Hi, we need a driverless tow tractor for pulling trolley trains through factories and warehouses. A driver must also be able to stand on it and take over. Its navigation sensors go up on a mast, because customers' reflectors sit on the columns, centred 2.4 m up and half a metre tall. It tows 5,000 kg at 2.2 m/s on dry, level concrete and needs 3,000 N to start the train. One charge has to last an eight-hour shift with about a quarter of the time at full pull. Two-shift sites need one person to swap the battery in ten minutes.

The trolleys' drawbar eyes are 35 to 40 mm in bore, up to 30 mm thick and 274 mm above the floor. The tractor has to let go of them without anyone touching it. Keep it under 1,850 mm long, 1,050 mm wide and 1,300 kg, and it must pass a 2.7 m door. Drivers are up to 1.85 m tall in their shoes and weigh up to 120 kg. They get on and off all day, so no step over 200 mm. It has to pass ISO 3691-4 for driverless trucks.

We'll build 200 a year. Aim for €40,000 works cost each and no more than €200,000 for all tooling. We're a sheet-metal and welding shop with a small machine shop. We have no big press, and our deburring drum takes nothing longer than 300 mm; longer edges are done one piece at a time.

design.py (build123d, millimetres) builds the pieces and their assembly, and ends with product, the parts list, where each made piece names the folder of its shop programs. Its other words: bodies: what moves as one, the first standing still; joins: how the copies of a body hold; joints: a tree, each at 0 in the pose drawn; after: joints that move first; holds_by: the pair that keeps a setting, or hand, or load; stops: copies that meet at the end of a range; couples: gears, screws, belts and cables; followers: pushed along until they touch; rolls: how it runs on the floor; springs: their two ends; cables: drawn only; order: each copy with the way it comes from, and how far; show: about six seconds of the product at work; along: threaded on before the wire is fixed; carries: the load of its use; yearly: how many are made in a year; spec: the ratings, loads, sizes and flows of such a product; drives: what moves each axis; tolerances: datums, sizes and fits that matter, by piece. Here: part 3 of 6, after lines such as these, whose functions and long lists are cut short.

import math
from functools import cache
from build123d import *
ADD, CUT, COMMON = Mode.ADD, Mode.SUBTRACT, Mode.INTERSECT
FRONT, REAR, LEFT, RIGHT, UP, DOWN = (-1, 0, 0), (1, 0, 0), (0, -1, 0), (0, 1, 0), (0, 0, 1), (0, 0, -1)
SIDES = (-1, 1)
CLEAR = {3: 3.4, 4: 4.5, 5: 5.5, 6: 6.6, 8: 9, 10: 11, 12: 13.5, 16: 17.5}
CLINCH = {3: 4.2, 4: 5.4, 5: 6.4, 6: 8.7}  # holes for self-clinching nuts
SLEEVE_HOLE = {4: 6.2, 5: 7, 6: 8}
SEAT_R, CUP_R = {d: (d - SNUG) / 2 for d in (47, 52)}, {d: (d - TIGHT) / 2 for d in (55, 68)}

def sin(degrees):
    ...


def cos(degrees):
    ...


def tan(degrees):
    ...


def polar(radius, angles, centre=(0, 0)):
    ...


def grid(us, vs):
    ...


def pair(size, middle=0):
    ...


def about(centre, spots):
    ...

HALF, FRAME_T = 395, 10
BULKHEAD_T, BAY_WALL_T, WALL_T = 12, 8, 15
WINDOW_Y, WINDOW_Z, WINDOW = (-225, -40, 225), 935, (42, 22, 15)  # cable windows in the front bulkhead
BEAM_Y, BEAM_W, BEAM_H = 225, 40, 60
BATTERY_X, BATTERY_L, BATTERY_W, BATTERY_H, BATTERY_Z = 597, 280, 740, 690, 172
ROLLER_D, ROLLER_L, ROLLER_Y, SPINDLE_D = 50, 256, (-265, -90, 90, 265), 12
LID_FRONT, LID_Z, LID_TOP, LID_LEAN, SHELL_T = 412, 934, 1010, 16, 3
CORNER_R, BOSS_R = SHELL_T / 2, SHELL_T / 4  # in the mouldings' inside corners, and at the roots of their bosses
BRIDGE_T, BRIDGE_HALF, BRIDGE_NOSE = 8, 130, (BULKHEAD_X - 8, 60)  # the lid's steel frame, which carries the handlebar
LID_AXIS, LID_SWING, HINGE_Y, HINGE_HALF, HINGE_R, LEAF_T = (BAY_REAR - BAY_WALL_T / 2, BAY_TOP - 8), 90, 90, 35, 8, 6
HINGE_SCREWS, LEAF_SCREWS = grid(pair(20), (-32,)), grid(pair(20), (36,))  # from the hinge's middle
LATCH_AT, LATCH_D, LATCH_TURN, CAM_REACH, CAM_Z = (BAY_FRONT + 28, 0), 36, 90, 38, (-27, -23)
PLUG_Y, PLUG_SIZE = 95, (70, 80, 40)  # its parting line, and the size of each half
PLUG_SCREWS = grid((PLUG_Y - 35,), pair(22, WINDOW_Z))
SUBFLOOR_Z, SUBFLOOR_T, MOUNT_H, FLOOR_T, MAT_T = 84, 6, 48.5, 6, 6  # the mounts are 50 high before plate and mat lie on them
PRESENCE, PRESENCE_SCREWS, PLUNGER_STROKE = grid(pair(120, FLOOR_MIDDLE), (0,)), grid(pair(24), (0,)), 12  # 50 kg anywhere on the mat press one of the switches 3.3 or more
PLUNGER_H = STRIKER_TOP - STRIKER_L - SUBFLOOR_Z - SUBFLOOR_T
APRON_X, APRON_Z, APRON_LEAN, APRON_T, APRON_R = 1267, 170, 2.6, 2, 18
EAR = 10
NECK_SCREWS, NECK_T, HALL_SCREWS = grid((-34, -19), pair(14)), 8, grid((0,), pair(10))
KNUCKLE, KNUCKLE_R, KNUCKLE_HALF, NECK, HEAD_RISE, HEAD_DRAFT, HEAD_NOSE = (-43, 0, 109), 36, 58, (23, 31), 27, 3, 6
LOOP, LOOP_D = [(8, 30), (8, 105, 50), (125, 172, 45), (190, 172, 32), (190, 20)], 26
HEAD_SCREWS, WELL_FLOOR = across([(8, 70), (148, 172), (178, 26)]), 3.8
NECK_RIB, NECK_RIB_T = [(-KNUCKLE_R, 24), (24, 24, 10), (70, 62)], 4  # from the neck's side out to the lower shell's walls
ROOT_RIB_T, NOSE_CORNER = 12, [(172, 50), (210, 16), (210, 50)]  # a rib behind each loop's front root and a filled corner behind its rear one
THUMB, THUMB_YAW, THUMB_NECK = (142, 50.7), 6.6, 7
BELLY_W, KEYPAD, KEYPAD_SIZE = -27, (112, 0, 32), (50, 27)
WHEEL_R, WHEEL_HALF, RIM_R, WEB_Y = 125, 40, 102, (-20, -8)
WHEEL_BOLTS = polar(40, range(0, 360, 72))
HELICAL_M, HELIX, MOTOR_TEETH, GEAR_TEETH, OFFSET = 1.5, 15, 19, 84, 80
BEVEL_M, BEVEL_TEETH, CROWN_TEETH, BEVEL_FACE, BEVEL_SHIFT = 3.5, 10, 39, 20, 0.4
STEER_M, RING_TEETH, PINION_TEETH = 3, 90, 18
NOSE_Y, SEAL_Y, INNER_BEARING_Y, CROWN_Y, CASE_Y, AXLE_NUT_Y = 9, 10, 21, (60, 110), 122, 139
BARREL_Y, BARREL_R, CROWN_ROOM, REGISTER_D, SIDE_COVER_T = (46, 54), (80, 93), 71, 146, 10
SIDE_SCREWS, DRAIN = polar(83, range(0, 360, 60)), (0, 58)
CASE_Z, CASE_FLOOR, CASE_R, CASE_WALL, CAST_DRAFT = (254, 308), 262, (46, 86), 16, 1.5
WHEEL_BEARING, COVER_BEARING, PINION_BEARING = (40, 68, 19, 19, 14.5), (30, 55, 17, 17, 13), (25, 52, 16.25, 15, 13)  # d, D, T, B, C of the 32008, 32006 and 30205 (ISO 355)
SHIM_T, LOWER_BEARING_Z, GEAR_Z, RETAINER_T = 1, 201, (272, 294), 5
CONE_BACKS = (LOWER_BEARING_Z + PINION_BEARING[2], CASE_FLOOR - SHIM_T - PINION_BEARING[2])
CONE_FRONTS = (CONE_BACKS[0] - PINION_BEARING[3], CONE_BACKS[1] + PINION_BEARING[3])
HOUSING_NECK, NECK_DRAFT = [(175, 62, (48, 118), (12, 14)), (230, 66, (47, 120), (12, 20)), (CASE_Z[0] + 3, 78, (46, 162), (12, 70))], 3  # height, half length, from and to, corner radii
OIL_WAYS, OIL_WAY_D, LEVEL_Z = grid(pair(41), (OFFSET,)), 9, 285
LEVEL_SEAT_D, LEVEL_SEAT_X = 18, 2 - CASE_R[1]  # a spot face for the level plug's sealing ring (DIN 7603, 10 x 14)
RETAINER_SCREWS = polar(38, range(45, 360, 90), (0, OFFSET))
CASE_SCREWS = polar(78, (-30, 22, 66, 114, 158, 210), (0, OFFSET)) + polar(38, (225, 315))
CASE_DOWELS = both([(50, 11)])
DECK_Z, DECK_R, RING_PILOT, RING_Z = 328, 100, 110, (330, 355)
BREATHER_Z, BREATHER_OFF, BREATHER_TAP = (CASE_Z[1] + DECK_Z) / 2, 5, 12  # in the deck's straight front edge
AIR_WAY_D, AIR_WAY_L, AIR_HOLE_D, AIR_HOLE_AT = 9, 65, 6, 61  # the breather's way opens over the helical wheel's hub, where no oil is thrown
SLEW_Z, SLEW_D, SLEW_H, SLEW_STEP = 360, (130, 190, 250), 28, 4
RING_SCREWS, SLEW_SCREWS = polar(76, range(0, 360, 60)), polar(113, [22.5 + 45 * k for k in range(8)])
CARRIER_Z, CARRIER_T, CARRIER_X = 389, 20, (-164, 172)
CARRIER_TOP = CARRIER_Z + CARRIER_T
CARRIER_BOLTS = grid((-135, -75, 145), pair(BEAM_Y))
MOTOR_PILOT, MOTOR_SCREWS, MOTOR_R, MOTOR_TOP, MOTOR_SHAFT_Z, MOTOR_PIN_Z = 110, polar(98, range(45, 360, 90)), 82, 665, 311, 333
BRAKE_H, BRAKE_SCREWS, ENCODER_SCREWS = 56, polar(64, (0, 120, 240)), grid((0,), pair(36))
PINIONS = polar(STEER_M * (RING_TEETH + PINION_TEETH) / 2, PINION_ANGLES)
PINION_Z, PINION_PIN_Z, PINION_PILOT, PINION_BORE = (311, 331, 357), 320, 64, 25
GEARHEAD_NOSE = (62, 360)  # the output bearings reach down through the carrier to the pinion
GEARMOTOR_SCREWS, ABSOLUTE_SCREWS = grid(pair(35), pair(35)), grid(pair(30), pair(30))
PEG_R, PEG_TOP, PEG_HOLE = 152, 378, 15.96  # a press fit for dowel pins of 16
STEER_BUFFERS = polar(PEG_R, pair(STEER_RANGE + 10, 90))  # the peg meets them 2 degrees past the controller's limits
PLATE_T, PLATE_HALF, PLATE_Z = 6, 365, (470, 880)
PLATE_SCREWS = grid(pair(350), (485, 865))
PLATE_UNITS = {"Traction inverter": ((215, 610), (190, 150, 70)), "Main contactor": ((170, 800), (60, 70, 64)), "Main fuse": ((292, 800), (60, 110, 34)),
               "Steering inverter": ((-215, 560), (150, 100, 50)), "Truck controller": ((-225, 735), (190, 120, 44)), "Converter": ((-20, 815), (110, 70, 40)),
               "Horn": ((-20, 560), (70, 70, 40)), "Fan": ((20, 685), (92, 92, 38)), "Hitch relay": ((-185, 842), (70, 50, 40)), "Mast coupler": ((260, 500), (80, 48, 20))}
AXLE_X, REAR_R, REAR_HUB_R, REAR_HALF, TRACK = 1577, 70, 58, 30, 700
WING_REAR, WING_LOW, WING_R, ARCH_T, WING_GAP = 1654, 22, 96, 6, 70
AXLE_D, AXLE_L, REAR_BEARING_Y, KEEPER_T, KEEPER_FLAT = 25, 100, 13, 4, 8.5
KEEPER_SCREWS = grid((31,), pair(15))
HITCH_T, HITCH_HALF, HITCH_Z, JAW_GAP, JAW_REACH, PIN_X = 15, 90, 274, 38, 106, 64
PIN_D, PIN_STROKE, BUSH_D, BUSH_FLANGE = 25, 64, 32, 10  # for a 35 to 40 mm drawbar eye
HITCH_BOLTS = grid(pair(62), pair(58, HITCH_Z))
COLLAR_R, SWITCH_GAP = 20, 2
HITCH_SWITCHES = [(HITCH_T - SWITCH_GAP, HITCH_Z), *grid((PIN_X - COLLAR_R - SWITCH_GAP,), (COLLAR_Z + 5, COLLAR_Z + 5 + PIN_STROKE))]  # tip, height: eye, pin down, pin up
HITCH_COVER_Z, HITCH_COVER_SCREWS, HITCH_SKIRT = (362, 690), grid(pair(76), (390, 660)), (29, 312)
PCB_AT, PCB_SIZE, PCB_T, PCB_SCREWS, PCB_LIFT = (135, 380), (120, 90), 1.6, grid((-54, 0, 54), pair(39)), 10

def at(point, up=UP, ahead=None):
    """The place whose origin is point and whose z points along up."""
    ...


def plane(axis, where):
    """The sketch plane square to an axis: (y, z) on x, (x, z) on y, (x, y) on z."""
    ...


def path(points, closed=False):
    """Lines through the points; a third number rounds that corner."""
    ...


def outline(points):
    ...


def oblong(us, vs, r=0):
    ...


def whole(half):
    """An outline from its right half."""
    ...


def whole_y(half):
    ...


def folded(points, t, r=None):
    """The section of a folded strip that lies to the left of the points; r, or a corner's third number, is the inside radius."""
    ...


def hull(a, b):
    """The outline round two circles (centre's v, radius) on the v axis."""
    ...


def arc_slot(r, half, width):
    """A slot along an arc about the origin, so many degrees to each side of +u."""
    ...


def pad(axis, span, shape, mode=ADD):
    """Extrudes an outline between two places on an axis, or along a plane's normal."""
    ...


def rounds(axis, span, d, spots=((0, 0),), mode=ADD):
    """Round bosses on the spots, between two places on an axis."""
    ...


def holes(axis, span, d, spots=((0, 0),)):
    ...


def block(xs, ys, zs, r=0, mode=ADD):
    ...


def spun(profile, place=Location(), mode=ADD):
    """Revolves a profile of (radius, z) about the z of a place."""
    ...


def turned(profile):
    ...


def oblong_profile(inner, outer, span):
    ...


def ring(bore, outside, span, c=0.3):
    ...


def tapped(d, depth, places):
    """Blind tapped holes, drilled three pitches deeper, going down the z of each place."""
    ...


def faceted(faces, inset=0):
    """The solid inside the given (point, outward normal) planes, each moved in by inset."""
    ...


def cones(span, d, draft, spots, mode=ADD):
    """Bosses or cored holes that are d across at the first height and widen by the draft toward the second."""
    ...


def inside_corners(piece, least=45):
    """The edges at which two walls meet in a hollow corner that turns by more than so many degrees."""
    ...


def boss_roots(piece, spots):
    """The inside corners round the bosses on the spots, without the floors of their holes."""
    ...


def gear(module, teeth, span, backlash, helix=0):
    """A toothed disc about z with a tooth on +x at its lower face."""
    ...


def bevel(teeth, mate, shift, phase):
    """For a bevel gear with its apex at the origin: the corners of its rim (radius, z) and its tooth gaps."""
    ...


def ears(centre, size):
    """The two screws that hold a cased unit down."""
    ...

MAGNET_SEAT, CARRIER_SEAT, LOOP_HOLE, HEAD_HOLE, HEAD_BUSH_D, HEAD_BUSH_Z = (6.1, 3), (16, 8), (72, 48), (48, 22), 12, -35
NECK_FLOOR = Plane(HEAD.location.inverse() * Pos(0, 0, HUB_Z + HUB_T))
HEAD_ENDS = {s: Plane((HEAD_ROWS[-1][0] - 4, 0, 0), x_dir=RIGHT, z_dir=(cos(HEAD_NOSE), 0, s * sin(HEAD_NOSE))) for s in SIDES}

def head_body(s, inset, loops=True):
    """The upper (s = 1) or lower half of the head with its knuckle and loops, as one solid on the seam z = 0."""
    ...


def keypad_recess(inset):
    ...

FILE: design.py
def head_bosses(s):
    with BuildPart() as part:
        cones((0, 60 * s), 8 if s > 0 else 13, 0.6, HEAD_SCREWS)
        if s > 0:
            cones((30, 0), 2.9, 0.55, HEAD_SCREWS, CUT)
        add(head_body(s, SHELL_T / 2), mode=COMMON)
    return part.part


def screw_wells():
    with BuildPart() as part:
        cones((-WELL_FLOOR, -60), 9, 0.6, HEAD_SCREWS)
    return part.part


THUMB_SEATS = [at((THUMB[0], s * THUMB[1], 0), (sin(THUMB_YAW), s * cos(THUMB_YAW), 0), UP) for s in SIDES]
KEYPAD_SCREWS, BELLY_SEAT = grid(pair(43, KEYPAD[0]), (0,)), HEAD_ENDS[-1].location * Pos(0, BELLY_W)


def throttle_notches():
    """The two shells close on each throttle's square neck."""
    for seat in THUMB_SEATS:
        pad(Plane(seat), (-2 * SHELL_T, 2), polar(THUMB_NECK + 0.3, range(0, 360, 90)), CUT)


def make_upper_head_shell():
    with BuildPart() as part:
        add(head_body(1, 0))
        fillet(inside_corners(part.part, 20), BOSS_R)  # where the knuckle meets the head
        add(head_body(1, SHELL_T) - keypad_recess(-SHELL_T), mode=CUT)
        fillet(inside_corners(part.part, 30), CORNER_R)  # round the keypad's well and in the knuckle's ends
        add(head_bosses(1))
        cones((KEYPAD[2] - 10, KEYPAD[2] - 1), 6, 1, KEYPAD_SCREWS)
        fillet(boss_roots(part.part, HEAD_SCREWS + KEYPAD_SCREWS), BOSS_R)
        add(keypad_recess(0), mode=CUT)
        block(pair(35, KEYPAD[0]), pair(20), (KEYPAD[2] - SHELL_T, KEYPAD[2]), 4, CUT)
        cones((KEYPAD[2], KEYPAD[2] - 10), 2.3, 0.6, KEYPAD_SCREWS, CUT)
        throttle_notches()
    return part.part


def head_ribs():
    root_rib = oblong(pair(ROOT_RIB_T / 2, LOOP[0][0]), (NECK_RIB[0][1], KNUCKLE_HALF + SHELL_T))
    with BuildPart() as part:
        for plan in (folded(NECK_RIB, NECK_RIB_T), root_rib, NOSE_CORNER):
            pad("z", (-60, 0), plan)
        mirror(about=Plane.XZ)
    return part.part


def lower_head_casting():
    """The lower half of the head is aluminium, with solid loops and ribs: it takes the rider's weight from the loops to the hub."""
    ribs = head_ribs()
    with BuildPart() as part:
        add(head_body(-1, 0))
        add(head_body(-1, SHELL_T, loops=False) - ribs, mode=CUT)
        fillet([e for e in inside_corners(part.part, 30) if min(face.distance_to(e @ 0.5) for face in ribs.faces()) < 0.01], CORNER_R)  # the ribs' roots
        add(head_bosses(-1))
        add(screw_wells(), mode=CUT)
        cones((-WELL_FLOOR, 0), CLEAR[4], 1, HEAD_SCREWS, CUT)
        cones((HEAD_BUSH_Z, HEAD_BUSH_Z - 3.5), HEAD_BUSH_D + 6, 2, [HEAD_HOLE])
        holes("z", (-60, HEAD_BUSH_Z), HEAD_BUSH_D, [HEAD_HOLE])
        throttle_notches()
    return part.part


def make_lower_head_shell():
    with BuildPart() as part:
        add(lower_head_casting())
        holes(Plane(BELLY_SEAT), (-SHELL_T, 0), 22)
        holes(NECK_FLOOR, (0, NECK_T), CLEAR[6], NECK_SCREWS)
    return part.part


def tyre(inner, outer, half, edge):
    return outline([(inner, -half), (outer, 2 - half, edge), (outer, half - 2, edge), (inner, half)])


def make_drive_tyre():
    with BuildPart() as part:
        revolve(Plane.XZ * tyre(RIM_R, WHEEL_R, WHEEL_HALF, 6), Axis.Z)
    return part.part


DRIVE_RIM = [(25, WEB_Y[0], 1), (RIM_R - 16, WEB_Y[0]), (RIM_R - 11, WEB_Y[0] - 5), (RIM_R - 11, -WHEEL_HALF, 1), (RIM_R, -WHEEL_HALF), (RIM_R, WHEEL_HALF), (RIM_R - 11, WHEEL_HALF, 1),
             (RIM_R - 11, WEB_Y[1] + 5), (RIM_R - 16, WEB_Y[1]), (25, WEB_Y[1], 1)]
CONE_SEAT, SEAL_TRACK, AXLE_WASHER_T = 20.005, 25, 4  # k6 for the 32008; the 32006 slides on its seat as the nut draws up
TIP = lambda module, teeth, helix=0: module * (teeth / 2 / cos(helix) + 1)
AXLE_SPLINE, AXLE_END = (1.25, 29), AXLE_NUT_Y + AXLE_WASHER_T + 14  # involute: module, teeth
SPLINE_RELIEF = (33, 48, 66, 4)  # the hob runs out here: diameter, from, to, corner radius
GEAR_SPLINE, GEAR_SPLINE_Z = (6, 21, 25, 5), 266  # ISO 14: splines, inner and outer diameter, width
WHEEL_SHAFT = [(0, WEB_Y[0] + 2), (24.98, WEB_Y[0] + 2, 1), (24.98, WEB_Y[1]), (52, WEB_Y[1], 0.5), (52, NOSE_Y - 3, 0.5), (SEAL_TRACK, NOSE_Y - 3), (SEAL_TRACK, INNER_BEARING_Y, 1), (CONE_SEAT, INNER_BEARING_Y),
               (CONE_SEAT, SPLINE_RELIEF[1] + 5), (TIP(*AXLE_SPLINE), SPLINE_RELIEF[1] + 7), (TIP(*AXLE_SPLINE), CROWN_Y[1] - 0.5), (15, CROWN_Y[1] - 0.5), (15, AXLE_NUT_Y - 2, 1), (12, AXLE_NUT_Y - 2),
               (12, AXLE_END, 1.2), (0, AXLE_END)]
# Spacers are ground in grades of 0.03 and picked from gauged sizes before assembly. The lower pinion shim sets the bevel pinion to its marked distance and
# the axle sleeve the backlash; the upper pinion shim and the crown shim set the preload of their bearings.
AXLE_SLEEVE = ring(40.1, 47, (INNER_BEARING_Y + WHEEL_BEARING[3], CROWN_Y[0]), 0.5)
CROWN_SHIM = [(15.05, CROWN_Y[1], 0.5), (23, CROWN_Y[1], 0.3), (23, CROWN_Y[1] + 6), (18, CROWN_Y[1] + 6), (18, CASE_Y, 0.3), (15.05, CASE_Y, 0.5)]
PINION_SLEEVE = ring(25.1, 32, CONE_BACKS, 0.3)
PINION_SHIM = oblong_profile(22.75, 25.9, (0, SHIM_T))
SIDE_COVER = [(24.5, CROWN_Y[1] + 2, 0.5), (REGISTER_D / 2 - 0.03, CROWN_Y[1] + 2, 1), (REGISTER_D / 2 - 0.03, CASE_Y), (BARREL_R[1], CASE_Y, 0.5), (BARREL_R[1], CASE_Y + SIDE_COVER_T, 1),
              (42, CASE_Y + SIDE_COVER_T), (35, CASE_Y + SIDE_COVER_T + 7), (35, AXLE_END + 7, 1), (CUP_R[55], AXLE_END + 7, 1), (CUP_R[55], CASE_Y), (24.5, CASE_Y)]
COVER_GROOVE = (REGISTER_D - 4.8, CROWN_Y[1] + 5, CROWN_Y[1] + 9)  # for an O-ring of 3 mm cord
HELICAL_WHEEL = [(GEAR_SPLINE[1] / 2, GEAR_SPLINE_Z + 2), (12.6, GEAR_SPLINE_Z + 2), (12.6, CONE_FRONTS[1], 0.3), (15.8, CONE_FRONTS[1]), (15.8, CASE_FLOOR + 1), (20, CASE_FLOOR + 5), (20, GEAR_Z[0]),
                 *[(TIP(HELICAL_M, GEAR_TEETH, HELIX), z) for z in GEAR_Z], (GEAR_SPLINE[1] / 2, GEAR_Z[1], 0.5)]
MOTOR_SHANK, MOTOR_BORE = 12.015, (24, MOTOR_PIN_Z + 14)  # the shank is pressed to the floor of the rotor's bore
MOTOR_PINION = [(0, GEAR_Z[0] - 2), (TIP(HELICAL_M, MOTOR_TEETH, HELIX), GEAR_Z[0] - 2), (TIP(HELICAL_M, MOTOR_TEETH, HELIX), GEAR_Z[1] + 2), (MOTOR_SHANK, GEAR_Z[1] + 2),
                (MOTOR_SHANK, MOTOR_BORE[1], 1), (0, MOTOR_BORE[1])]
RING_GEAR = [(45, DECK_Z - 2.5, 1), (RING_PILOT / 2 - 0.03, DECK_Z - 2.5, 0.5), (RING_PILOT / 2 - 0.03, DECK_Z), (92, DECK_Z), (92, RING_Z[0]), (TIP(STEER_M, RING_TEETH), RING_Z[0]),
             (TIP(STEER_M, RING_TEETH), RING_Z[1]), (92, RING_Z[1]), (92, SLEW_Z), (SLEW_D[0] / 2 - 0.03, SLEW_Z), (SLEW_D[0] / 2 - 0.03, SLEW_Z + 5, 1), (45, SLEW_Z + 5, 1)]
STEERING_PINION = [(PINION_BORE / 2, PINION_Z[0], 0.5), (20, PINION_Z[0], 0.5), (20, PINION_Z[1]), *[(TIP(STEER_M, PINION_TEETH), z) for z in PINION_Z[1:]], (PINION_BORE / 2, PINION_Z[2], 0.5)]
BACKLASH = {"helical": 0.12, "steering": 0.2, "spline": 0.03}


def spline(inner, outer, width):
    """The corners of a straight-sided spline's section."""
    count, half = GEAR_SPLINE[0], width / 2
    root, tip = (math.degrees(math.asin(2 * half / d)) for d in (inner, outer))
    return [polar(d / 2, [360 * k / count + a])[0] for k in range(count) for d, a in ((inner, -root), (outer, -tip), (outer, 0), (outer, tip), (inner, root))]


def make_drive_rim():
    with BuildPart() as part:
        spun(DRIVE_RIM)
        holes("z", WEB_Y, CLEAR[12], WHEEL_BOLTS)
    return part.part


def make_wheel_shaft():
    with BuildPart() as part:
        (d, *relief, r), teeth = SPLINE_RELIEF, (SPLINE_RELIEF[2] - SPLINE_RELIEF[3], CROWN_Y[1] - 0.5)
        spun(WHEEL_SHAFT)
        holes("z", teeth, 2 * CONE_SEAT)
        add(gear(*AXLE_SPLINE, teeth, BACKLASH["spline"]))
        revolve(Plane.XZ * outline(oblong((d / 2, d), relief, r)), Axis.Z, mode=CUT)
        holes("z", (WEB_Y[1], NOSE_Y), 12, WHEEL_BOLTS)
    return part.part


def make_axle_sleeve():
    return turned(AXLE_SLEEVE)


def make_crown_shim():
    return turned(CROWN_SHIM)


def make_pinion_sleeve():
    return turned(PINION_SLEEVE)


def make_pinion_shim():
    return turned(PINION_SHIM)


def make_side_cover():
    with BuildPart() as part:
        spun(SIDE_COVER)
        spun(oblong_profile(COVER_GROOVE[0] / 2, REGISTER_D / 2, COVER_GROOVE[1:]), mode=CUT)
        holes("z", (CASE_Y, CASE_Y + SIDE_COVER_T), CLEAR[8], SIDE_SCREWS)
        holes("z", (CROWN_Y[1], CASE_Y + SIDE_COVER_T), 10, [DRAIN])
    return part.part


AXLE = at((0, 0, WHEEL_R), RIGHT, REAR)


def drafted(place, depth):
    """What lies behind a face of the casting at that place, with draft to both sides of the parting."""
    return faceted([*[(place.position, (place * Pos(s * sin(CAST_DRAFT), 0, cos(CAST_DRAFT))).position - place.position) for s in SIDES], ((place * Pos(0, 0, -depth)).position, (place * Pos(0, 0, -1)).position - place.position)])


def neck_section(z, half, ys, radii):
    """A section of the neck between barrel and gear case, with draft to both sides of the parting."""
    fall = half * tan(NECK_DRAFT)
    return plane("z", z) * path(whole([(0, ys[0]), (half, ys[0] + fall, radii[0]), (half, ys[1] - fall, radii[1]), (0, ys[1])]), closed=True)


@cache
def housing_outside(stock=0):
    """The gear housing's outside, parted on x = 0, with stock on the faces that are machined."""
    with BuildPart() as barrel:
        spun([(0, BARREL_Y[0]), (BARREL_R[0] - 4, BARREL_Y[0]), (BARREL_R[0], BARREL_Y[0] + 4), (BARREL_R[0] + 2, CASE_Y - 40), (BARREL_R[1], CASE_Y - 24), (BARREL_R[1], CASE_Y + stock), (0, CASE_Y + stock)], AXLE)
        add(drafted(at((0, BARREL_Y[0], 0), LEFT), 200), mode=COMMON)
        spun([(0, NOSE_Y - stock), (43, NOSE_Y - stock), (45, BARREL_Y[0] - 4), (53, BARREL_Y[0] + 4), (0, BARREL_Y[0] + 4)], AXLE)
        for y, way in ((CASE_Y + stock, RIGHT), (NOSE_Y - stock, LEFT)) if stock else ():
            add(drafted(at((0, y, 0), way), 200), mode=COMMON)
    with BuildPart() as case:
        pad("z", (CASE_Z[0], CASE_Z[1] + stock), hull((0, CASE_R[0]), (OFFSET, CASE_R[1])))
        for z, way in [(CASE_Z[0], DOWN), (CASE_Z[1] + stock, UP)][:2 if stock else 1]:
            add(drafted(at((0, 0, z), way), 200), mode=COMMON)
    with BuildPart() as part:
        add([barrel.part, case.part])
        add(Solid.make_loft([neck_section(*row) for row in HOUSING_NECK], ruled=True))
    return part.part


@cache
def housing_room():
    """The cored room: crown wheel, wheel shaft, bevel pinion and helical pair."""
    with BuildPart() as part:
        spun([(0, NOSE_Y - 27), (27, NOSE_Y - 25), (27, BARREL_Y[1] + 2), (CROWN_ROOM - 8, BARREL_Y[1] + 2), (CROWN_ROOM, BARREL_Y[1] + 10), (CROWN_ROOM, CASE_Y + 30), (0, CASE_Y + 35)], AXLE)
        rounds("z", (WHEEL_R + 40, CASE_FLOOR + 5), 38, [(0, OFFSET)])
        pad("z", (CASE_FLOOR + 2, CASE_Z[1] + 30), hull((0, CASE_R[0] - CASE_WALL), (OFFSET, CASE_R[1] - CASE_WALL)))
        fillet(part.faces().filter_by(Plane.XY).filter_by_position(Axis.Z, CASE_FLOOR, CASE_FLOOR + 3)[0].outer_wire().edges(), 4)
        add(drafted(at((0, 0, CASE_Z[1] + 30)), 400), mode=COMMON)
    return part.part


AXLE_BORES = (2 * CUP_R[68], 61)  # for the 32008 with its seal, and for the way behind its shoulder
PINION_BORES = [(100, CASE_FLOOR), (PINION_BEARING[1] + 0.02, LOWER_BEARING_Z - SHIM_T), (46, WHEEL_R + 60)]  # diameter, floor: for the retainer, and for two 30205 whose cups slide in (G7)


def make_gear_housing():
    with BuildPart() as part:
        add(housing_outside())
        add(housing_room(), mode=CUT)
        (seat, way), shoulder = [d / 2 for d in AXLE_BORES], INNER_BEARING_Y + WHEEL_BEARING[2]
        spun([(0, NOSE_Y), (seat + 1, NOSE_Y), (seat, NOSE_Y + 1), (seat, shoulder), (way, shoulder), (way, BARREL_Y[1] + 2), (0, BARREL_Y[1] + 2)], AXLE, CUT)
        spun([(0, CROWN_Y[1]), (REGISTER_D / 2, CROWN_Y[1]), (REGISTER_D / 2, CASE_Y - 1), (REGISTER_D / 2 + 1, CASE_Y), (0, CASE_Y)], AXLE, CUT)
        for d, floor in PINION_BORES:
            holes("z", (floor, CASE_FLOOR + 4), d, [(0, OFFSET)])
        cones((CASE_FLOOR - 0.6, CASE_FLOOR), PINION_BORES[1][0], 45, [(0, OFFSET)], CUT)
        holes("z", (WHEEL_R + 44, CASE_FLOOR), OIL_WAY_D, OIL_WAYS)
        tapped(8, 14, [AXLE * at((u, v, CASE_Y)) for u, v in SIDE_SCREWS])
        tapped(8, 16, [Pos(x, y, CASE_Z[1]) for x, y in CASE_SCREWS])
        tapped(6, 12, [Pos(x, y, CASE_FLOOR) for x, y in RETAINER_SCREWS])
        holes("z", (CASE_Z[1] - 14, CASE_Z[1]), 8, CASE_DOWELS)
        holes("x", (-CASE_R[1], LEVEL_SEAT_X), LEVEL_SEAT_D, [(OFFSET, LEVEL_Z)])
        holes("x", (LEVEL_SEAT_X, CASE_WALL + 2 - CASE_R[1]), 10, [(OFFSET, LEVEL_Z)])
    return part.part


def make_bearing_retainer():
    with BuildPart() as part:
        span = (0, RETAINER_T)
        rounds("z", span, PINION_BORES[0][0] - 2)
        holes("z", span, 45)
        holes("z", span, CLEAR[6], about((0, -OFFSET), RETAINER_SCREWS))
        for x, _ in OIL_WAYS:
            pad("z", span, oblong(pair(10, math.copysign(abs(x) + 4, x)), pair(OIL_WAY_D / 2 + 1), 4), CUT)
    return part.part


DECK_BORES, DECK_SINK = [(RING_PILOT, 3), (52, 12), (44, DECK_Z - CASE_Z[1])], (14, 12)  # diameter, depth
DECK_LEAN = math.degrees(math.asin((DECK_R - CASE_R[1]) / OFFSET))
BREATHER = Pos(0, OFFSET, BREATHER_Z) * Rot(0, 0, -DECK_LEAN) * at((-CASE_R[1], -BREATHER_OFF, 0), FRONT)
AIR_HOLE = tuple((BREATHER * Pos(0, 0, -AIR_HOLE_AT)).position)[:2]


def deck_blank():
    with BuildPart() as part:
        pad("z", (CASE_Z[1], DECK_Z), hull((0, DECK_R), (OFFSET, CASE_R[1])))
        holes("z", (CASE_Z[1], DECK_Z), DECK_BORES[-1][0] - 4)
    return part.part


def make_gear_deck():
    """Sealed to the housing with anaerobic flange sealant; thread lock closes the ring screws' holes.
    0.85 l of gear oil goes in by the level plug's hole, up to its edge: all bearings lie in it, and the helical pair dips 8 deep."""
    with BuildPart() as part:
        span = (CASE_Z[1], DECK_Z)
        add(deck_blank())
        for d, depth in DECK_BORES:
            holes("z", (DECK_Z - depth, DECK_Z), d)
        holes("z", span, CLEAR[8], CASE_SCREWS)
        holes("z", (DECK_Z - DECK_SINK[1], DECK_Z), DECK_SINK[0], CASE_SCREWS)
        holes("z", span, 8, CASE_DOWELS)
        holes("z", span, 10, RING_SCREWS)
        holes("z", span, PEG_HOLE, [(0, PEG_R)])
        way = AIR_WAY_D / 2
        spun([(0, 0), (way, 0), (way, -AIR_WAY_L), (0, -AIR_WAY_L - 0.6 * way)], BREATHER, CUT)
        holes(Plane(BREATHER), (-BREATHER_TAP, 0), 10)
        holes("z", (CASE_Z[1], BREATHER_Z), AIR_HOLE_D, [AIR_HOLE])
    return part.part

def make_helical_wheel():
    with BuildPart() as part:
        spun([p if p[0] < 50 else (50, p[1]) for p in HELICAL_WHEEL])
        add(gear(HELICAL_M, GEAR_TEETH, GEAR_Z, BACKLASH["helical"], -HELIX) - Solid.make_cylinder(45, 2 * DECK_Z))
        pad("z", (CONE_FRONTS[1], GEAR_Z[1]), spline(GEAR_SPLINE[1] - 0.6, *GEAR_SPLINE[2:]), CUT)
    return part.part


def make_motor_pinion():
    with BuildPart() as part:
        add(gear(HELICAL_M, MOTOR_TEETH, (MOTOR_PINION[0][1], MOTOR_PINION[2][1]), BACKLASH["helical"], HELIX))
        spun([(0, MOTOR_PINION[3][1]), *MOTOR_PINION[3:]])
        holes("x", pair(20), 6, [(0, MOTOR_PIN_Z)])
    return part.part


def make_ring_gear():
    with BuildPart() as part:
        spun([p if p[0] < 100 else (100, p[1]) for p in RING_GEAR])
        add(gear(STEER_M, RING_TEETH, RING_Z, BACKLASH["steering"]) - Solid.make_cylinder(95, 2 * DECK_Z))
        holes("z", (DECK_Z, SLEW_Z), CLEAR[10], RING_SCREWS)
    return part.part


def make_steering_pinion():
    with BuildPart() as part:
        spun([p if p[0] < 22 else (22, p[1]) for p in STEERING_PINION])
        add(gear(STEER_M, PINION_TEETH, PINION_Z[1:], BACKLASH["steering"]) - Solid.make_cylinder(15, 2 * DECK_Z))
        holes("x", pair(25), 6, [(0, PINION_PIN_Z)])
    return part.part


def make_carrier():
    with BuildPart() as part:
        span = (CARRIER_Z, CARRIER_TOP)
        pad("z", span, oblong(CARRIER_X, pair(BEAM_Y + BEAM_W / 2), 15))
        holes("z", (CARRIER_Z, SLEW_Z + SLEW_STEP + SLEW_H), SLEW_D[2] + 0.1)
        holes("z", span, MOTOR_PILOT)
        holes("z", span, PINION_PILOT, PINIONS)
        holes("z", span, CLEAR[12], CARRIER_BOLTS)
        holes("z", span, CLEAR[10], SLEW_SCREWS)
        holes("z", span, 12, [(0, PEG_R)])
        holes("z", span, 10, MOTOR_SCREWS)
        holes("z", span, PEG_HOLE, STEER_BUFFERS)
        holes("z", span, 8, about(PINIONS[0], GEARMOTOR_SCREWS))
        holes("z", span, 5, about(PINIONS[1], ABSOLUTE_SCREWS))
    return part.part


def make_electrical_plate():
    with BuildPart() as part:
        pad("x", (0, PLATE_T), oblong(pair(PLATE_HALF), PLATE_Z, 8))
        holes("x", (0, PLATE_T), CLEAR[8], PLATE_SCREWS)
        holes("x", (0, PLATE_T), 5, [p for unit in PLATE_UNITS.values() for p in ears(*unit)])
    return part.part


# ======== rear wheels and hitch ========
REAR_HUB = [(23, -REAR_BEARING_Y), (SEAT_R[52], -REAR_BEARING_Y), (SEAT_R[52], -REAR_HALF, 0.8), (REAR_HUB_R, -REAR_HALF), (REAR_HUB_R, REAR_HALF), (SEAT_R[52], REAR_HALF, 0.8),
            (SEAT_R[52], REAR_BEARING_Y), (23, REAR_BEARING_Y)]
REAR_AXLE = [(0, 0), (AXLE_D / 2 - 0.01, 0, 1), (AXLE_D / 2 - 0.01, AXLE_L, 1), (0, AXLE_L)]
AXLE_SLOT = pair(KEEPER_T / 2 + 0.25, AXLE_L - WING_GAP - 2 * FRAME_T - KEEPER_T / 2)
HUB_SPACER = ring(AXLE_D + 0.2, 32, pair(REAR_BEARING_Y), 0.3)
WHEEL_SPACER = ring(AXLE_D + 0.2, 32, (0, WING_GAP / 2 - REAR_BEARING_Y - 15 - 0.2), 0.3)
HITCH_BUSH = [(PIN_D / 2 + 0.25, -HITCH_T, 1), (BUSH_D / 2 + 0.04, -HITCH_T, 0.5), (BUSH_D / 2 + 0.04, 0), (20, 0), (20, BUSH_FLANGE, 0.5), (PIN_D / 2 + 0.25, BUSH_FLANGE, 1)]
PIN_R, PIN_TIP, PIN_HEAD, PIN_EYE, PIN_SOCKET = PIN_D / 2 - 0.04, -86, 36, 24, (17, 24)  # the rod floats 1.2 each way in the socket
HITCH_PIN = [(0, PIN_TIP), (PIN_R - 4, PIN_TIP), (PIN_R, PIN_TIP + 7), (PIN_R, 0), (COLLAR_R, 0, 0.5), (COLLAR_R, 10, 0.5), (14, 10), (14, PIN_HEAD, 0.5), (0, PIN_HEAD)]


def make_rear_tyre():
    with BuildPart() as part:
        revolve(Plane.XZ * tyre(REAR_HUB_R, REAR_R, REAR_HALF, 4), Axis.Z)
    return part.part


def make_rear_hub():
    return turned(REAR_HUB)


def make_rear_axle():
    with BuildPart() as part:
        spun(REAR_AXLE)
        block((KEEPER_FLAT, AXLE_D), pair(AXLE_D), AXLE_SLOT, mode=CUT)
    return part.part


def make_hub_spacer():
    return turned(HUB_SPACER)


def make_wheel_spacer():
    return turned(WHEEL_SPACER)


def make_keeper():
    with BuildPart() as part:
        pad("y", pair(KEEPER_T / 2), oblong((KEEPER_FLAT + 0.2, KEEPER_SCREWS[0][0] + 12), pair(27), 3))
        holes("y", pair(KEEPER_T / 2), CLEAR[6], KEEPER_SCREWS)
    return part.part


def make_hitch_plate():
    with BuildPart() as part:
        pad("x", (0, HITCH_T), oblong(pair(HITCH_HALF), pair(84, HITCH_Z), 10))
        holes("x", (0, HITCH_T), CLEAR[16], HITCH_BOLTS)
        holes("x", (0, HITCH_T), 18, [(0, z) for _, z in HITCH_SWITCHES[:2]])
    return part.part


def make_hitch_jaw():
    with BuildPart() as part:
        pad("z", pair(HITCH_T / 2), whole_y([(HITCH_T, HITCH_HALF - 6), (PIN_X + 8, HITCH_HALF - 6, 12), (JAW_REACH, 25, 40)]))
        holes("z", pair(HITCH_T / 2), BUSH_D, [(PIN_X, 0)])
    return part.part


def make_hitch_funnel():
    with BuildPart() as part:
        pad("y", (0, 8), oblong((0, 58), pair(JAW_GAP / 2)))
    return part.part


def make_hitch_bush():
    return turned(HITCH_BUSH)


def make_hitch_pin():
    with BuildPart() as part:
        spun(HITCH_PIN)
        holes("z", (PIN_HEAD - PIN_SOCKET[1], PIN_HEAD), PIN_SOCKET[0])
        holes("y", pair(20), 6, [(0, PIN_EYE)])
    return part.part


def make_hitch_cover():
    with BuildPart() as part:
        t, half, deep = APRON_T, 58, PIN_X + 26
        pad("z", (HITCH_SKIRT[1], HITCH_COVER_Z[1]), folded([(t, -HITCH_HALF), (t, -half), (deep, -half), (deep, half), (t, half), (t, HITCH_HALF)], t))
        block((0, HITCH_SKIRT[0]), pair(HITCH_HALF), (HITCH_SKIRT[1], HITCH_COVER_Z[0]), mode=CUT)  # what is left guards the pin's collar
        holes("x", (0, t), CLEAR[5], HITCH_COVER_SCREWS)
    return part.part


def make_rear_board():
    with BuildPart() as part:
        pad("z", (0, PCB_T), oblong(pair(PCB_SIZE[0] / 2), pair(PCB_SIZE[1] / 2), 3))
        holes("z", (0, PCB_T), 4.3, PCB_SCREWS)
    return part.part


# ======== bought parts: standard ones to their catalogue sizes, units as outlines with their mountings and sockets, simplified ========
CAP = {3: 5.5, 4: 7, 5: 8.5, 6: 10, 8: 13, 10: 16, 12: 18}
BUTTON = {3: 5.7, 4: 7.6, 5: 9.5, 6: 10.5, 8: 14, 10: 17.5}
HEX = {6: 10, 8: 13, 10: 16, 12: 18, 16: 24, 20: 30, 24: 36}
HEX_HEAD = {8: 5.3, 10: 6.4, 12: 7.5, 16: 10}
NUT = {"ISO4035": {20: 10, 24: 12}, "ISO7040": {10: 8.4, 12: 10.8, 16: 14.8}}
NYLON, SLEEVE_T = {10: 3, 12: 3.6, 16: 4.8}, 1
WASHER = {24: (12.5, 22, (0, AXLE_WASHER_T))}


def hexagon(flats):
    return polar(flats / 2 / cos(30), range(0, 360, 60))


@cache
def standard(name):
    kind, size = name.split()
    d, length = (float(v) for v in (size.lstrip("M") + "x0").split("x")[:2])
    r = d / 2
    with BuildPart() as part:
        shank = [(0, -length), (r, -length, min(0.6, 0.12 * d)), (r, 0)]
        if kind == "ISO4762":
            spun([*shank, (CAP[d] / 2, 0), (CAP[d] / 2, d, d / 10), (0, d)])
            pad("z", (0.45 * d, d), hexagon(0.8 * d), CUT)
        elif kind == "ISO7380":
            spun([*shank, (BUTTON[d] / 2, 0), (BUTTON[d] / 2, 0.08 * d), (0.44 * BUTTON[d], 0.26 * d), (0.33 * BUTTON[d], 0.45 * d), (0.22 * BUTTON[d], 0.55 * d), (0, 0.55 * d)])
            pad("z", (0.22 * d, d), hexagon(0.6 * d), CUT)
        elif kind == "ISO4017":
            spun([*shank, (0, 0)])
            pad("z", (0, HEX_HEAD[d]), hexagon(HEX[d]))
        elif kind == "TAPPING":
            spun([(0, -length), (0.1 * d, -length), (r, 0.8 * d - length), (r, 0), (0.95 * d, 0), (0.95 * d, 0.83 * d, 0.3 * d), (0, 0.83 * d)])
        elif kind in ("ISO2338", "ISO8734"):
            spun([(0, 0), (r, 0, 0.6), (r, length, 0.6), (0, length)])
        elif kind == "ISO8752":  # as fitted; it is 0.5 larger when free
            spun([(0.6 * r, 0), (r + 0.04, 0, 0.6), (r + 0.04, length, 0.6), (0.6 * r, length)])
            block((0, d), pair(0.3), (0, length), mode=CUT)
        elif kind == "ISO7089":
            spun(oblong_profile(*WASHER[d]))
        elif kind == "ISO4026":
            spun([*shank, (0, 0)])
            pad("z", (-0.58 * d, 0), hexagon(r), CUT)
        elif kind == "INSERT":
            spun(oblong_profile(r, r + 0.5, (-length, 0)))
        else:
            pad("z", (0, NUT[kind][d]), hexagon(HEX[d]))
            if kind == "ISO7040":
                rounds("z", (NUT[kind][d], NUT[kind][d] + NYLON[d]), 0.88 * HEX[d])
            holes("z", (0, 2 * d), d)
    return part.part


def ball_ring(bore, outside, width, inner):
    split_d = bore + 0.32 * (outside - bore)
    return turned(ring(bore, split_d, (0, width)) if inner else ring(split_d + 0.5, outside, (0, width)))


def taper_ring(size, cone):
    """Cone, with its rollers, or cup of a tapered roller bearing; the cone's back is at z = 0 and the cup's at the overall width."""
    bore, outside, width, cone_w, cup_w = size
    race = lambda z: bore / 2 + (0.62 - 0.2 * z / width) * (outside - bore) / 2
    if cone:
        return turned([(bore / 2, 0, 0.5), (race(0), 0), (race(cone_w), cone_w), (bore / 2, cone_w, 0.5)])
    return turned([(race(width - cup_w) + 0.1, width - cup_w), (outside / 2, width - cup_w, 0.5), (outside / 2, width, 0.5), (race(width) + 0.1, width)])


def lip_seal(bore, outside, width):
    return turned([(bore / 2, 0), (outside / 2, 0), (outside / 2, width, 0.5), (outside / 2 - 2, width), (outside / 2 - 2, 2), (bore / 2 + 2, 2), (bore / 2 + 2, width - 2), (bore / 2, width - 2)])


def bevel_pinion():
    corners, gaps = bevel(BEVEL_TEETH, CROWN_TEETH, BEVEL_SHIFT, 90 + 180 / BEVEL_TEETH)
    with BuildPart() as part:
        spun([(0, corners[0][1]), *corners, (corners[3][0], corners[3][1] + 4), (0, corners[3][1] + 4)], Pos(0, 0, WHEEL_R))
        add([gap.moved(Pos(0, 0, WHEEL_R)) for gap in gaps], mode=CUT)
        root, (_, inner, outer, width) = LOWER_BEARING_Z - 4, GEAR_SPLINE
        spun([(0, root), (15.5, root), (15.5, CONE_FRONTS[0]), (12.5, CONE_FRONTS[0]), (12.5, GEAR_SPLINE_Z, 0.5), (inner / 2 - 0.01, GEAR_SPLINE_Z), (inner / 2 - 0.01, GEAR_Z[1] - 2), (10, GEAR_Z[1] - 2),
              (10, GEAR_Z[1] + 12, 1), (0, GEAR_Z[1] + 12)])
        pad("z", (GEAR_SPLINE_Z - 1, GEAR_Z[1] - 2), spline(inner - 0.6, outer - 0.3, width - 0.02))
    return part.part


def crown_wheel():
    corners, gaps = bevel(CROWN_TEETH, BEVEL_TEETH, -BEVEL_SHIFT, 270)
    with BuildPart() as part:
        low, high = (y - OFFSET for y in CROWN_Y)
        bore = AXLE_SPLINE[0] * (AXLE_SPLINE[1] / 2 - 1)
        spun([(bore, low, 1), (30, low, 1), (30, corners[0][1]), *corners, (corners[3][0] - 3, high), (bore, high, 1)], Pos(0, 0, OFFSET))
        add([gap.moved(Pos(0, 0, OFFSET)) for gap in gaps], mode=CUT)
        add(gear(*AXLE_SPLINE, CROWN_Y, 0), mode=CUT)
    return part.part


def slewing_ring(inner):
    z, race = SLEW_Z + SLEW_STEP * (not inner), SLEW_Z + (SLEW_H + SLEW_STEP) / 2
    r = SLEW_D[1] / 2 + 0.1 * (not inner)
    with BuildPart() as part:
        spun([(SLEW_D[0 if inner else 2] / 2, z, 1), (r, z), (r, race - 4), (r + 4, race), (r, race + 4), (r, z + SLEW_H), (SLEW_D[0 if inner else 2] / 2, z + SLEW_H, 1)])
        holes("z", (z, z + SLEW_H), CLEAR[10] if inner else 10, RING_SCREWS if inner else SLEW_SCREWS)
        if inner:
            holes("z", (z + SLEW_H - 11, z + SLEW_H), 18, RING_SCREWS)
    return part.part


ROTOR_Z, BRAKE_TOP = (465, 615), MOTOR_TOP + BRAKE_H
MOTOR_STUDS, STUD_Y = grid((-28, 0, 28), (635,)), 122


def traction_stator():
    with BuildPart() as part:
        spun([(17.55, 342), (42, 342, 2), (42, CARRIER_Z + 8), (MOTOR_PILOT / 2 - 0.03, CARRIER_Z + 8, 1), (MOTOR_PILOT / 2 - 0.03, CARRIER_TOP), (MOTOR_R + 5, CARRIER_TOP), (MOTOR_R + 5, CARRIER_TOP + 14),
              (MOTOR_R - 6, CARRIER_TOP + 14), (MOTOR_R - 6, MOTOR_TOP - 25), (MOTOR_R, MOTOR_TOP - 25), (MOTOR_R, MOTOR_TOP, 2), (12.55, MOTOR_TOP), (12.55, ROTOR_Z[1] + 20.2), (48.5, ROTOR_Z[1] + 20.2),
              (48.5, ROTOR_Z[0] - 20.2), (17.55, ROTOR_Z[0] - 20.2)])
        with PolarLocations(MOTOR_R - 4, 24, 7.5), Locations((0, 0, (CARRIER_TOP + MOTOR_TOP) / 2)):
            Box(8, 4, MOTOR_TOP - CARRIER_TOP - 20)
        rounds("z", (CARRIER_TOP, CARRIER_TOP + 14), 27, MOTOR_SCREWS)
        holes("z", (CARRIER_TOP, CARRIER_TOP + 14), CLEAR[10], MOTOR_SCREWS)
        block(pair(44), (MOTOR_R - 15, STUD_Y - 14), (610, 660), 4)
        rounds("y", (MOTOR_R, STUD_Y), 12, MOTOR_STUDS)
        holes("z", (MOTOR_TOP - 16, MOTOR_TOP), 6, BRAKE_SCREWS)
    return part.part


def traction_rotor():
    with BuildPart() as part:
        spun([(MOTOR_BORE[0] / 2, MOTOR_SHAFT_Z, 0.5), (17.5, MOTOR_SHAFT_Z, 1), (17.5, ROTOR_Z[0] - 20), (24, ROTOR_Z[0] - 20), (24, ROTOR_Z[0]), (48, ROTOR_Z[0]), (48, ROTOR_Z[1]), (20, ROTOR_Z[1]), (20, ROTOR_Z[1] + 20),
              (12.5, ROTOR_Z[1] + 20), (12.5, MOTOR_TOP + 2), (6, MOTOR_TOP + 2), (6, BRAKE_TOP + 24, 0.5), (0, BRAKE_TOP + 24), (0, MOTOR_BORE[1]), (MOTOR_BORE[0] / 2, MOTOR_BORE[1])])
        pad("z", (MOTOR_TOP + 2, MOTOR_TOP + 20), hexagon(20))
        holes("x", pair(20), 6, [(0, MOTOR_PIN_Z)])
    return part.part


def brake_body():
    with BuildPart() as part:
        spun([(14, MOTOR_TOP), (73, MOTOR_TOP), (73, BRAKE_TOP, 2), (14, BRAKE_TOP), (14, MOTOR_TOP + 16.3), (55, MOTOR_TOP + 16.3), (55, MOTOR_TOP + 5.7), (14, MOTOR_TOP + 5.7)])
        holes("z", (MOTOR_TOP, BRAKE_TOP), CLEAR[6], BRAKE_SCREWS)
        holes("z", (BRAKE_TOP - 12, BRAKE_TOP), 4, ENCODER_SCREWS)
        rounds("y", (-82, -70), 14, [(0, BRAKE_TOP - 16)])
    return part.part


def brake_disc():
    with BuildPart() as part:
        rounds("z", (MOTOR_TOP + 6, MOTOR_TOP + 16), 106)
        pad("z", (MOTOR_TOP, BRAKE_TOP), hexagon(20.1), CUT)
    return part.part


def encoder_case():
    with BuildPart() as part:
        spun([(8, BRAKE_TOP), (29, BRAKE_TOP), (29, BRAKE_TOP + 36, 2), (0, BRAKE_TOP + 36), (0, BRAKE_TOP + 26), (20.2, BRAKE_TOP + 26), (20.2, BRAKE_TOP + 5.8), (8, BRAKE_TOP + 5.8)])
        for s in SIDES:
            block(pair(8), (s * 26, s * 43), (BRAKE_TOP, BRAKE_TOP + 3))
        holes("z", (BRAKE_TOP, BRAKE_TOP + 3), CLEAR[4], ENCODER_SCREWS)
        rounds("z", (BRAKE_TOP + 36, BRAKE_TOP + 46), 14)
    return part.part


def pinion_unit(square, screws, screw, steps):
    """The case of the steering gearmotor or of the absolute encoder; steps: (radius, top) upward from the flange."""
    with BuildPart() as part:
        block(pair(square / 2), pair(square / 2), (CARRIER_TOP, CARRIER_TOP + 10), 6)
        rounds("z", (CARRIER_Z + 8, CARRIER_TOP), PINION_PILOT - 0.06)
        rounds("z", (GEARHEAD_NOSE[1], CARRIER_TOP), GEARHEAD_NOSE[0])
        for r, top in steps:
            rounds("z", (CARRIER_TOP, top), 2 * r)
        r, low = PINION_BORE / 2 + 0.05, GEARHEAD_NOSE[1]
        spun([(0, low), (r, low), (r, CARRIER_TOP - 0.1), (24.1, CARRIER_TOP - 0.1), (24.1, CARRIER_TOP + 20.1), (0, CARRIER_TOP + 20.1)], mode=CUT)
        holes("z", (CARRIER_TOP, CARRIER_TOP + 10), CLEAR[screw], screws)
    return part.part


GEARMOTOR_STEPS, ABSOLUTE_STEPS = [(40, 515), (38, 650), (28, 675), (9, 687)], [(29, 470), (7, 480)]


def pinion_shaft():
    with BuildPart() as part:
        r = PINION_BORE / 2
        spun([(0, PINION_Z[0] + 1), (r, PINION_Z[0] + 1, 0.8), (r, CARRIER_TOP), (24, CARRIER_TOP), (24, CARRIER_TOP + 20), (0, CARRIER_TOP + 20)])
        holes("x", pair(20), 6, [(0, PINION_PIN_Z)])
    return part.part


def floor_mount():
    return turned([(0, -8), (3, -8, 0.5), (3, 0), (12.5, 0), (12.5, MOUNT_H - 2), (5, MOUNT_H - 2), (5, 10), (0, 10)])


def floor_mount_cap():
    return turned([(3, MOUNT_H), (3, MOUNT_H - 12), (5, MOUNT_H - 12), (5, MOUNT_H - 2), (12.5, MOUNT_H - 2), (12.5, MOUNT_H, 0.5)])


def clinch_nut(d):
    across, high = {3: (6.3, 1.5), 4: (7.9, 2), 5: (8.7, 2), 6: (11, 4)}[d]
    return turned([(d / 2, -0.9), (CLINCH[d] / 2, -0.9), (CLINCH[d] / 2, 0), (across / 2, 0), (across / 2, high), (d / 2, high)])


def sleeve(d, length):
    """A flanged steel sleeve that takes a screw's load through a plastic wall."""
    return turned([(d / 2 + 0.15, -length), (SLEEVE_HOLE[d] / 2 - 0.1, -length), (SLEEVE_HOLE[d] / 2 - 0.1, 0), (1.3 * d, 0), (1.3 * d, SLEEVE_T), (d / 2 + 0.15, SLEEVE_T)])


def cable_bush(hole):
    r = hole / 2
    return turned([(r - 2, -10), (r + 0.1, -10, 1), (r + 0.1, 0), (r + 2.5, 0), (r + 2.5, 2), (r - 2, 2, 1)])


def window_bush(size):
    with BuildPart() as part:
        for grow, span, mode in ((0.1, (-10, 0), ADD), (2.5, (0, 2), ADD), (-2, (-10, 2), CUT)):
            block(pair(size[0] + grow), pair(size[1] + grow), span, size[2] + grow, mode)
    return part.part


def plug(thread, length, head, high):
    with BuildPart() as part:
        rounds("z", (-length, 0), thread)
        pad("z", (0, high), hexagon(head))
    return part.part


SWITCH_L = 72


def proximity_switch():
    """M12 x 1 barrel; its face is at z = 0 and its plug at the top."""
    return turned([(0, 0), (6, 0, 0.5), (6, SWITCH_L - 10), (5, SWITCH_L - 10), (5, SWITCH_L), (0, SWITCH_L)])


def thin_nut(thread, flats, high):
    with BuildPart() as part:
        pad("z", (0, high), hexagon(flats))
        holes("z", (0, high), thread)
    return part.part


def sockets(names, us, vs, d=12):
    return {name: (u, v, d) for name, (v, u) in zip(names.split(", "), grid(vs, us))}


# unit: the sockets on its face, each with its place and diameter
SOCKETS = {"Traction inverter": {**sockets("bus, encoder", (-75, -45), (-50,), 14), **sockets("plus, minus", (30, 70), (-50,), 16), **sockets("U, V, W", (-45, -15, 15), (55,), 16)},
           "Main contactor": {**sockets("out, in", pair(16), (-18,), 16), **sockets("coil, steering", pair(16), (20,), 10)},
           "Main fuse": {**sockets("in, minus in, out, minus out", pair(15), (-40, -12), 16), **sockets("control", (-15,), (16,)), **sockets("steering, steering in", pair(15), (40,))},
           "Steering inverter": sockets("bus, motor, supply", (-40, 5, 50), (-25,), 14),
           "Truck controller": sockets("console, keypad, angle, contactor, supply, rear, brake, traction, horn, fan, steering, zero, absolute, hitch", (-72, -36, 0, 36, 72), (-40, 0, 40)),
           "Hitch relay": sockets("out, coil, in", (-22, 0, 22), (0,)), "Mast coupler": sockets("boom in, navigation in, boom out, navigation out", pair(15), pair(12), 15),
           "Converter": {**sockets("out, in", pair(35), (0,)), **sockets("hitch, key", (-35, 0), (-22,))}, "Horn": sockets("supply", (-26,), (-26,), 8), "Fan": sockets("supply", (-38,), (-38,), 7),
           "Navigation computer": sockets("safety, service, button, display, antenna, switch", (-40, 0, 40), pair(70)),
           "Safety controller": sockets("left front lamp, left stop, left lamp, spot, right front lamp, trunk, right lamp, left scanner, right stop, switch, computer, right scanner", (-48, -16, 16, 48), (-35, 0, 35)),
           "Network switch": sockets("safety, computer, navigation, boom", pair(30), pair(25))}
SOCKET_H, EAR_T = 10, 5


def cased(name, size, screw):
    """A cased electrical unit on its base, with an ear at each end and its sockets on top."""
    with BuildPart() as part:
        block(pair(size[0] / 2), pair(size[1] / 2), (0, size[2]), 5)
        block(pair(size[0] / 2 + 2 * EAR), pair(min(size[1] / 2 - 6, 25)), (0, EAR_T), 4)
        holes("z", (0, EAR_T), CLEAR[screw], ears((0, 0), size))
        if name in ("Fan", "Horn"):
            spun(oblong_profile(size[0] / 6, size[0] / 2 - 5, (size[2] - 12, size[2])), mode=CUT)
        for u, v, d in SOCKETS[name].values():
            rounds("z", (size[2], size[2] + SOCKET_H), d, [(u, v)])
    return part.part


BATTERY_POLES = grid(pair(30), (225,))


def battery():
    with BuildPart() as part:
        block(pair(BATTERY_L / 2), pair(BATTERY_W / 2), (0, BATTERY_H), 6)
        block(pair(BATTERY_L / 2 - 5), pair(BATTERY_W / 2 - 5), (BATTERY_H - 30, BATTERY_H), 3, CUT)
        for x, y in grid(pair(67), [121 * (k - 2.5) for k in range(6)]):
            block(pair(64, x), pair(58, y), (BATTERY_H - 30, BATTERY_H - 18))
            rounds("z", (BATTERY_H - 18, BATTERY_H - 4), 32, [(x, y - 28)])
        rounds("z", (BATTERY_H - 18, BATTERY_H), 22, BATTERY_POLES)
    return part.part


def battery_socket():
    """The truck's half of the connector; the halves part at y = 0."""
    with BuildPart() as part:
        wide, long, high = PLUG_SIZE
        block(pair(wide / 2), (-long, 0), (0, high), 4)
        block(pair(wide / 2 - 6), (-26, 0), (6, high - 6), mode=CUT)
        holes("z", (0, high), CLEAR[6], [(z - WINDOW_Z, y - PLUG_Y) for y, z in PLUG_SCREWS])
    return part.part


def battery_plug():
    with BuildPart() as part:
        wide, long, high = PLUG_SIZE
        block(pair(wide / 2), (0, long), (0.5, high), 4)
        block(pair(wide / 2 - 6.1), (-25, 0), (6.1, high - 6.1))
        pad("y", (20, 38), oblong(pair(wide / 2 + 15), (high - 10, high + 42), 12))
        pad("y", (20, 38), oblong(pair(wide / 2 + 5), (high, high + 30), 6), CUT)
    return part.part


def lid_hinge():
    """The half on the bulkhead, about the hinge's axis; the leaf lands on its flat top when the lid is open."""
    with BuildPart() as part:
        r, back = HINGE_R, -BAY_WALL_T / 2
        pad("y", pair(HINGE_HALF), oblong((back - LEAF_T, back), (-48, -r)))
        for s in SIDES:
            pad("y", (s * 15.2, s * HINGE_HALF), [(back - LEAF_T, -r), (r, -r), (r, r), (-r, r, r - 0.1), (-r, -2), (back - LEAF_T, -4)])
        holes("y", pair(HINGE_HALF), 8.1)
        holes("x", (back - LEAF_T, back), 6, HINGE_SCREWS)
    return part.part


def lid_hinge_leaf():
    with BuildPart() as part:
        back, heel = -BAY_WALL_T / 2 - BRIDGE_T, -HINGE_R - 0.03
        pad("y", pair(HINGE_HALF), [(back - LEAF_T, 0), (heel, 0), (heel, 10.5), (back, 10.5), (back, 50), (back - LEAF_T, 50)])
        pad("y", pair(15), oblong((back, 0), (0, HINGE_R - 0.5)))
        rounds("y", pair(15), 2 * HINGE_R - 1)
        rounds("y", pair(HINGE_HALF), 8)
        holes("x", (back - LEAF_T, back), CLEAR[6], LEAF_SCREWS)
    return part.part


def latch_housing():
    with BuildPart() as part:
        spun([(5.05, -18), (11, -18, 0.5), (11, 0), (LATCH_D / 2, 0), (LATCH_D / 2, 5, 1), (14, 5), (14, 1.5), (5.05, 1.5)])
        pad("z", (-1.5, 1.5), arc_slot(8, LATCH_TURN / 2, 3).rotate(Axis.Z, LATCH_TURN / 2), CUT)
    return part.part


def latch_stem():
    """Its wing lies folded flat."""
    with BuildPart() as part:
        spun([(0, CAM_Z[1]), (7, CAM_Z[1]), (7, -18.05), (5, -18.05), (5, 1.5), (13.8, 1.5), (13.8, 4.8, 0.5), (0, 4.8)])
        block((-9, -2), pair(7), (2.8, 4.8), 3, CUT)
        rounds("z", (-1, 1.5), 2.95, [(8, 0)])
        block(pair(4), pair(4), (CAM_Z[0] + 0.2, CAM_Z[1]))
        holes("z", (CAM_Z[0], CAM_Z[0] + 12), 6)
    return part.part


def latch_cam():
    with BuildPart() as part:
        block((-CAM_REACH, 10), pair(9), CAM_Z, 4)
        block(pair(4.05), pair(4.05), CAM_Z, mode=CUT)
    return part.part


def roller():
    r, half, end = SPINDLE_D / 2, ROLLER_L / 2, ROLLER_L / 2 + 12
    return turned([(0, -end), (r, -end), (r, -half), (ROLLER_D / 2, -half, 2), (ROLLER_D / 2, half, 2), (r, half), (r, end), (0, end)])


def presence_switch():
    with BuildPart() as part:
        block(pair(16), pair(14), (0, PLUNGER_H - PLUNGER_STROKE - 1), 2)
        block(pair(31), pair(8), (0, 3), 2)
        holes("z", (3, PLUNGER_H), 8.1)
        holes("z", (0, 3), CLEAR[4], PRESENCE_SCREWS)
    return part.part


def presence_plunger():
    return turned([(0, PLUNGER_STROKE + 4), (4, PLUNGER_STROKE + 4), (4, PLUNGER_H, 1), (0, PLUNGER_H)])
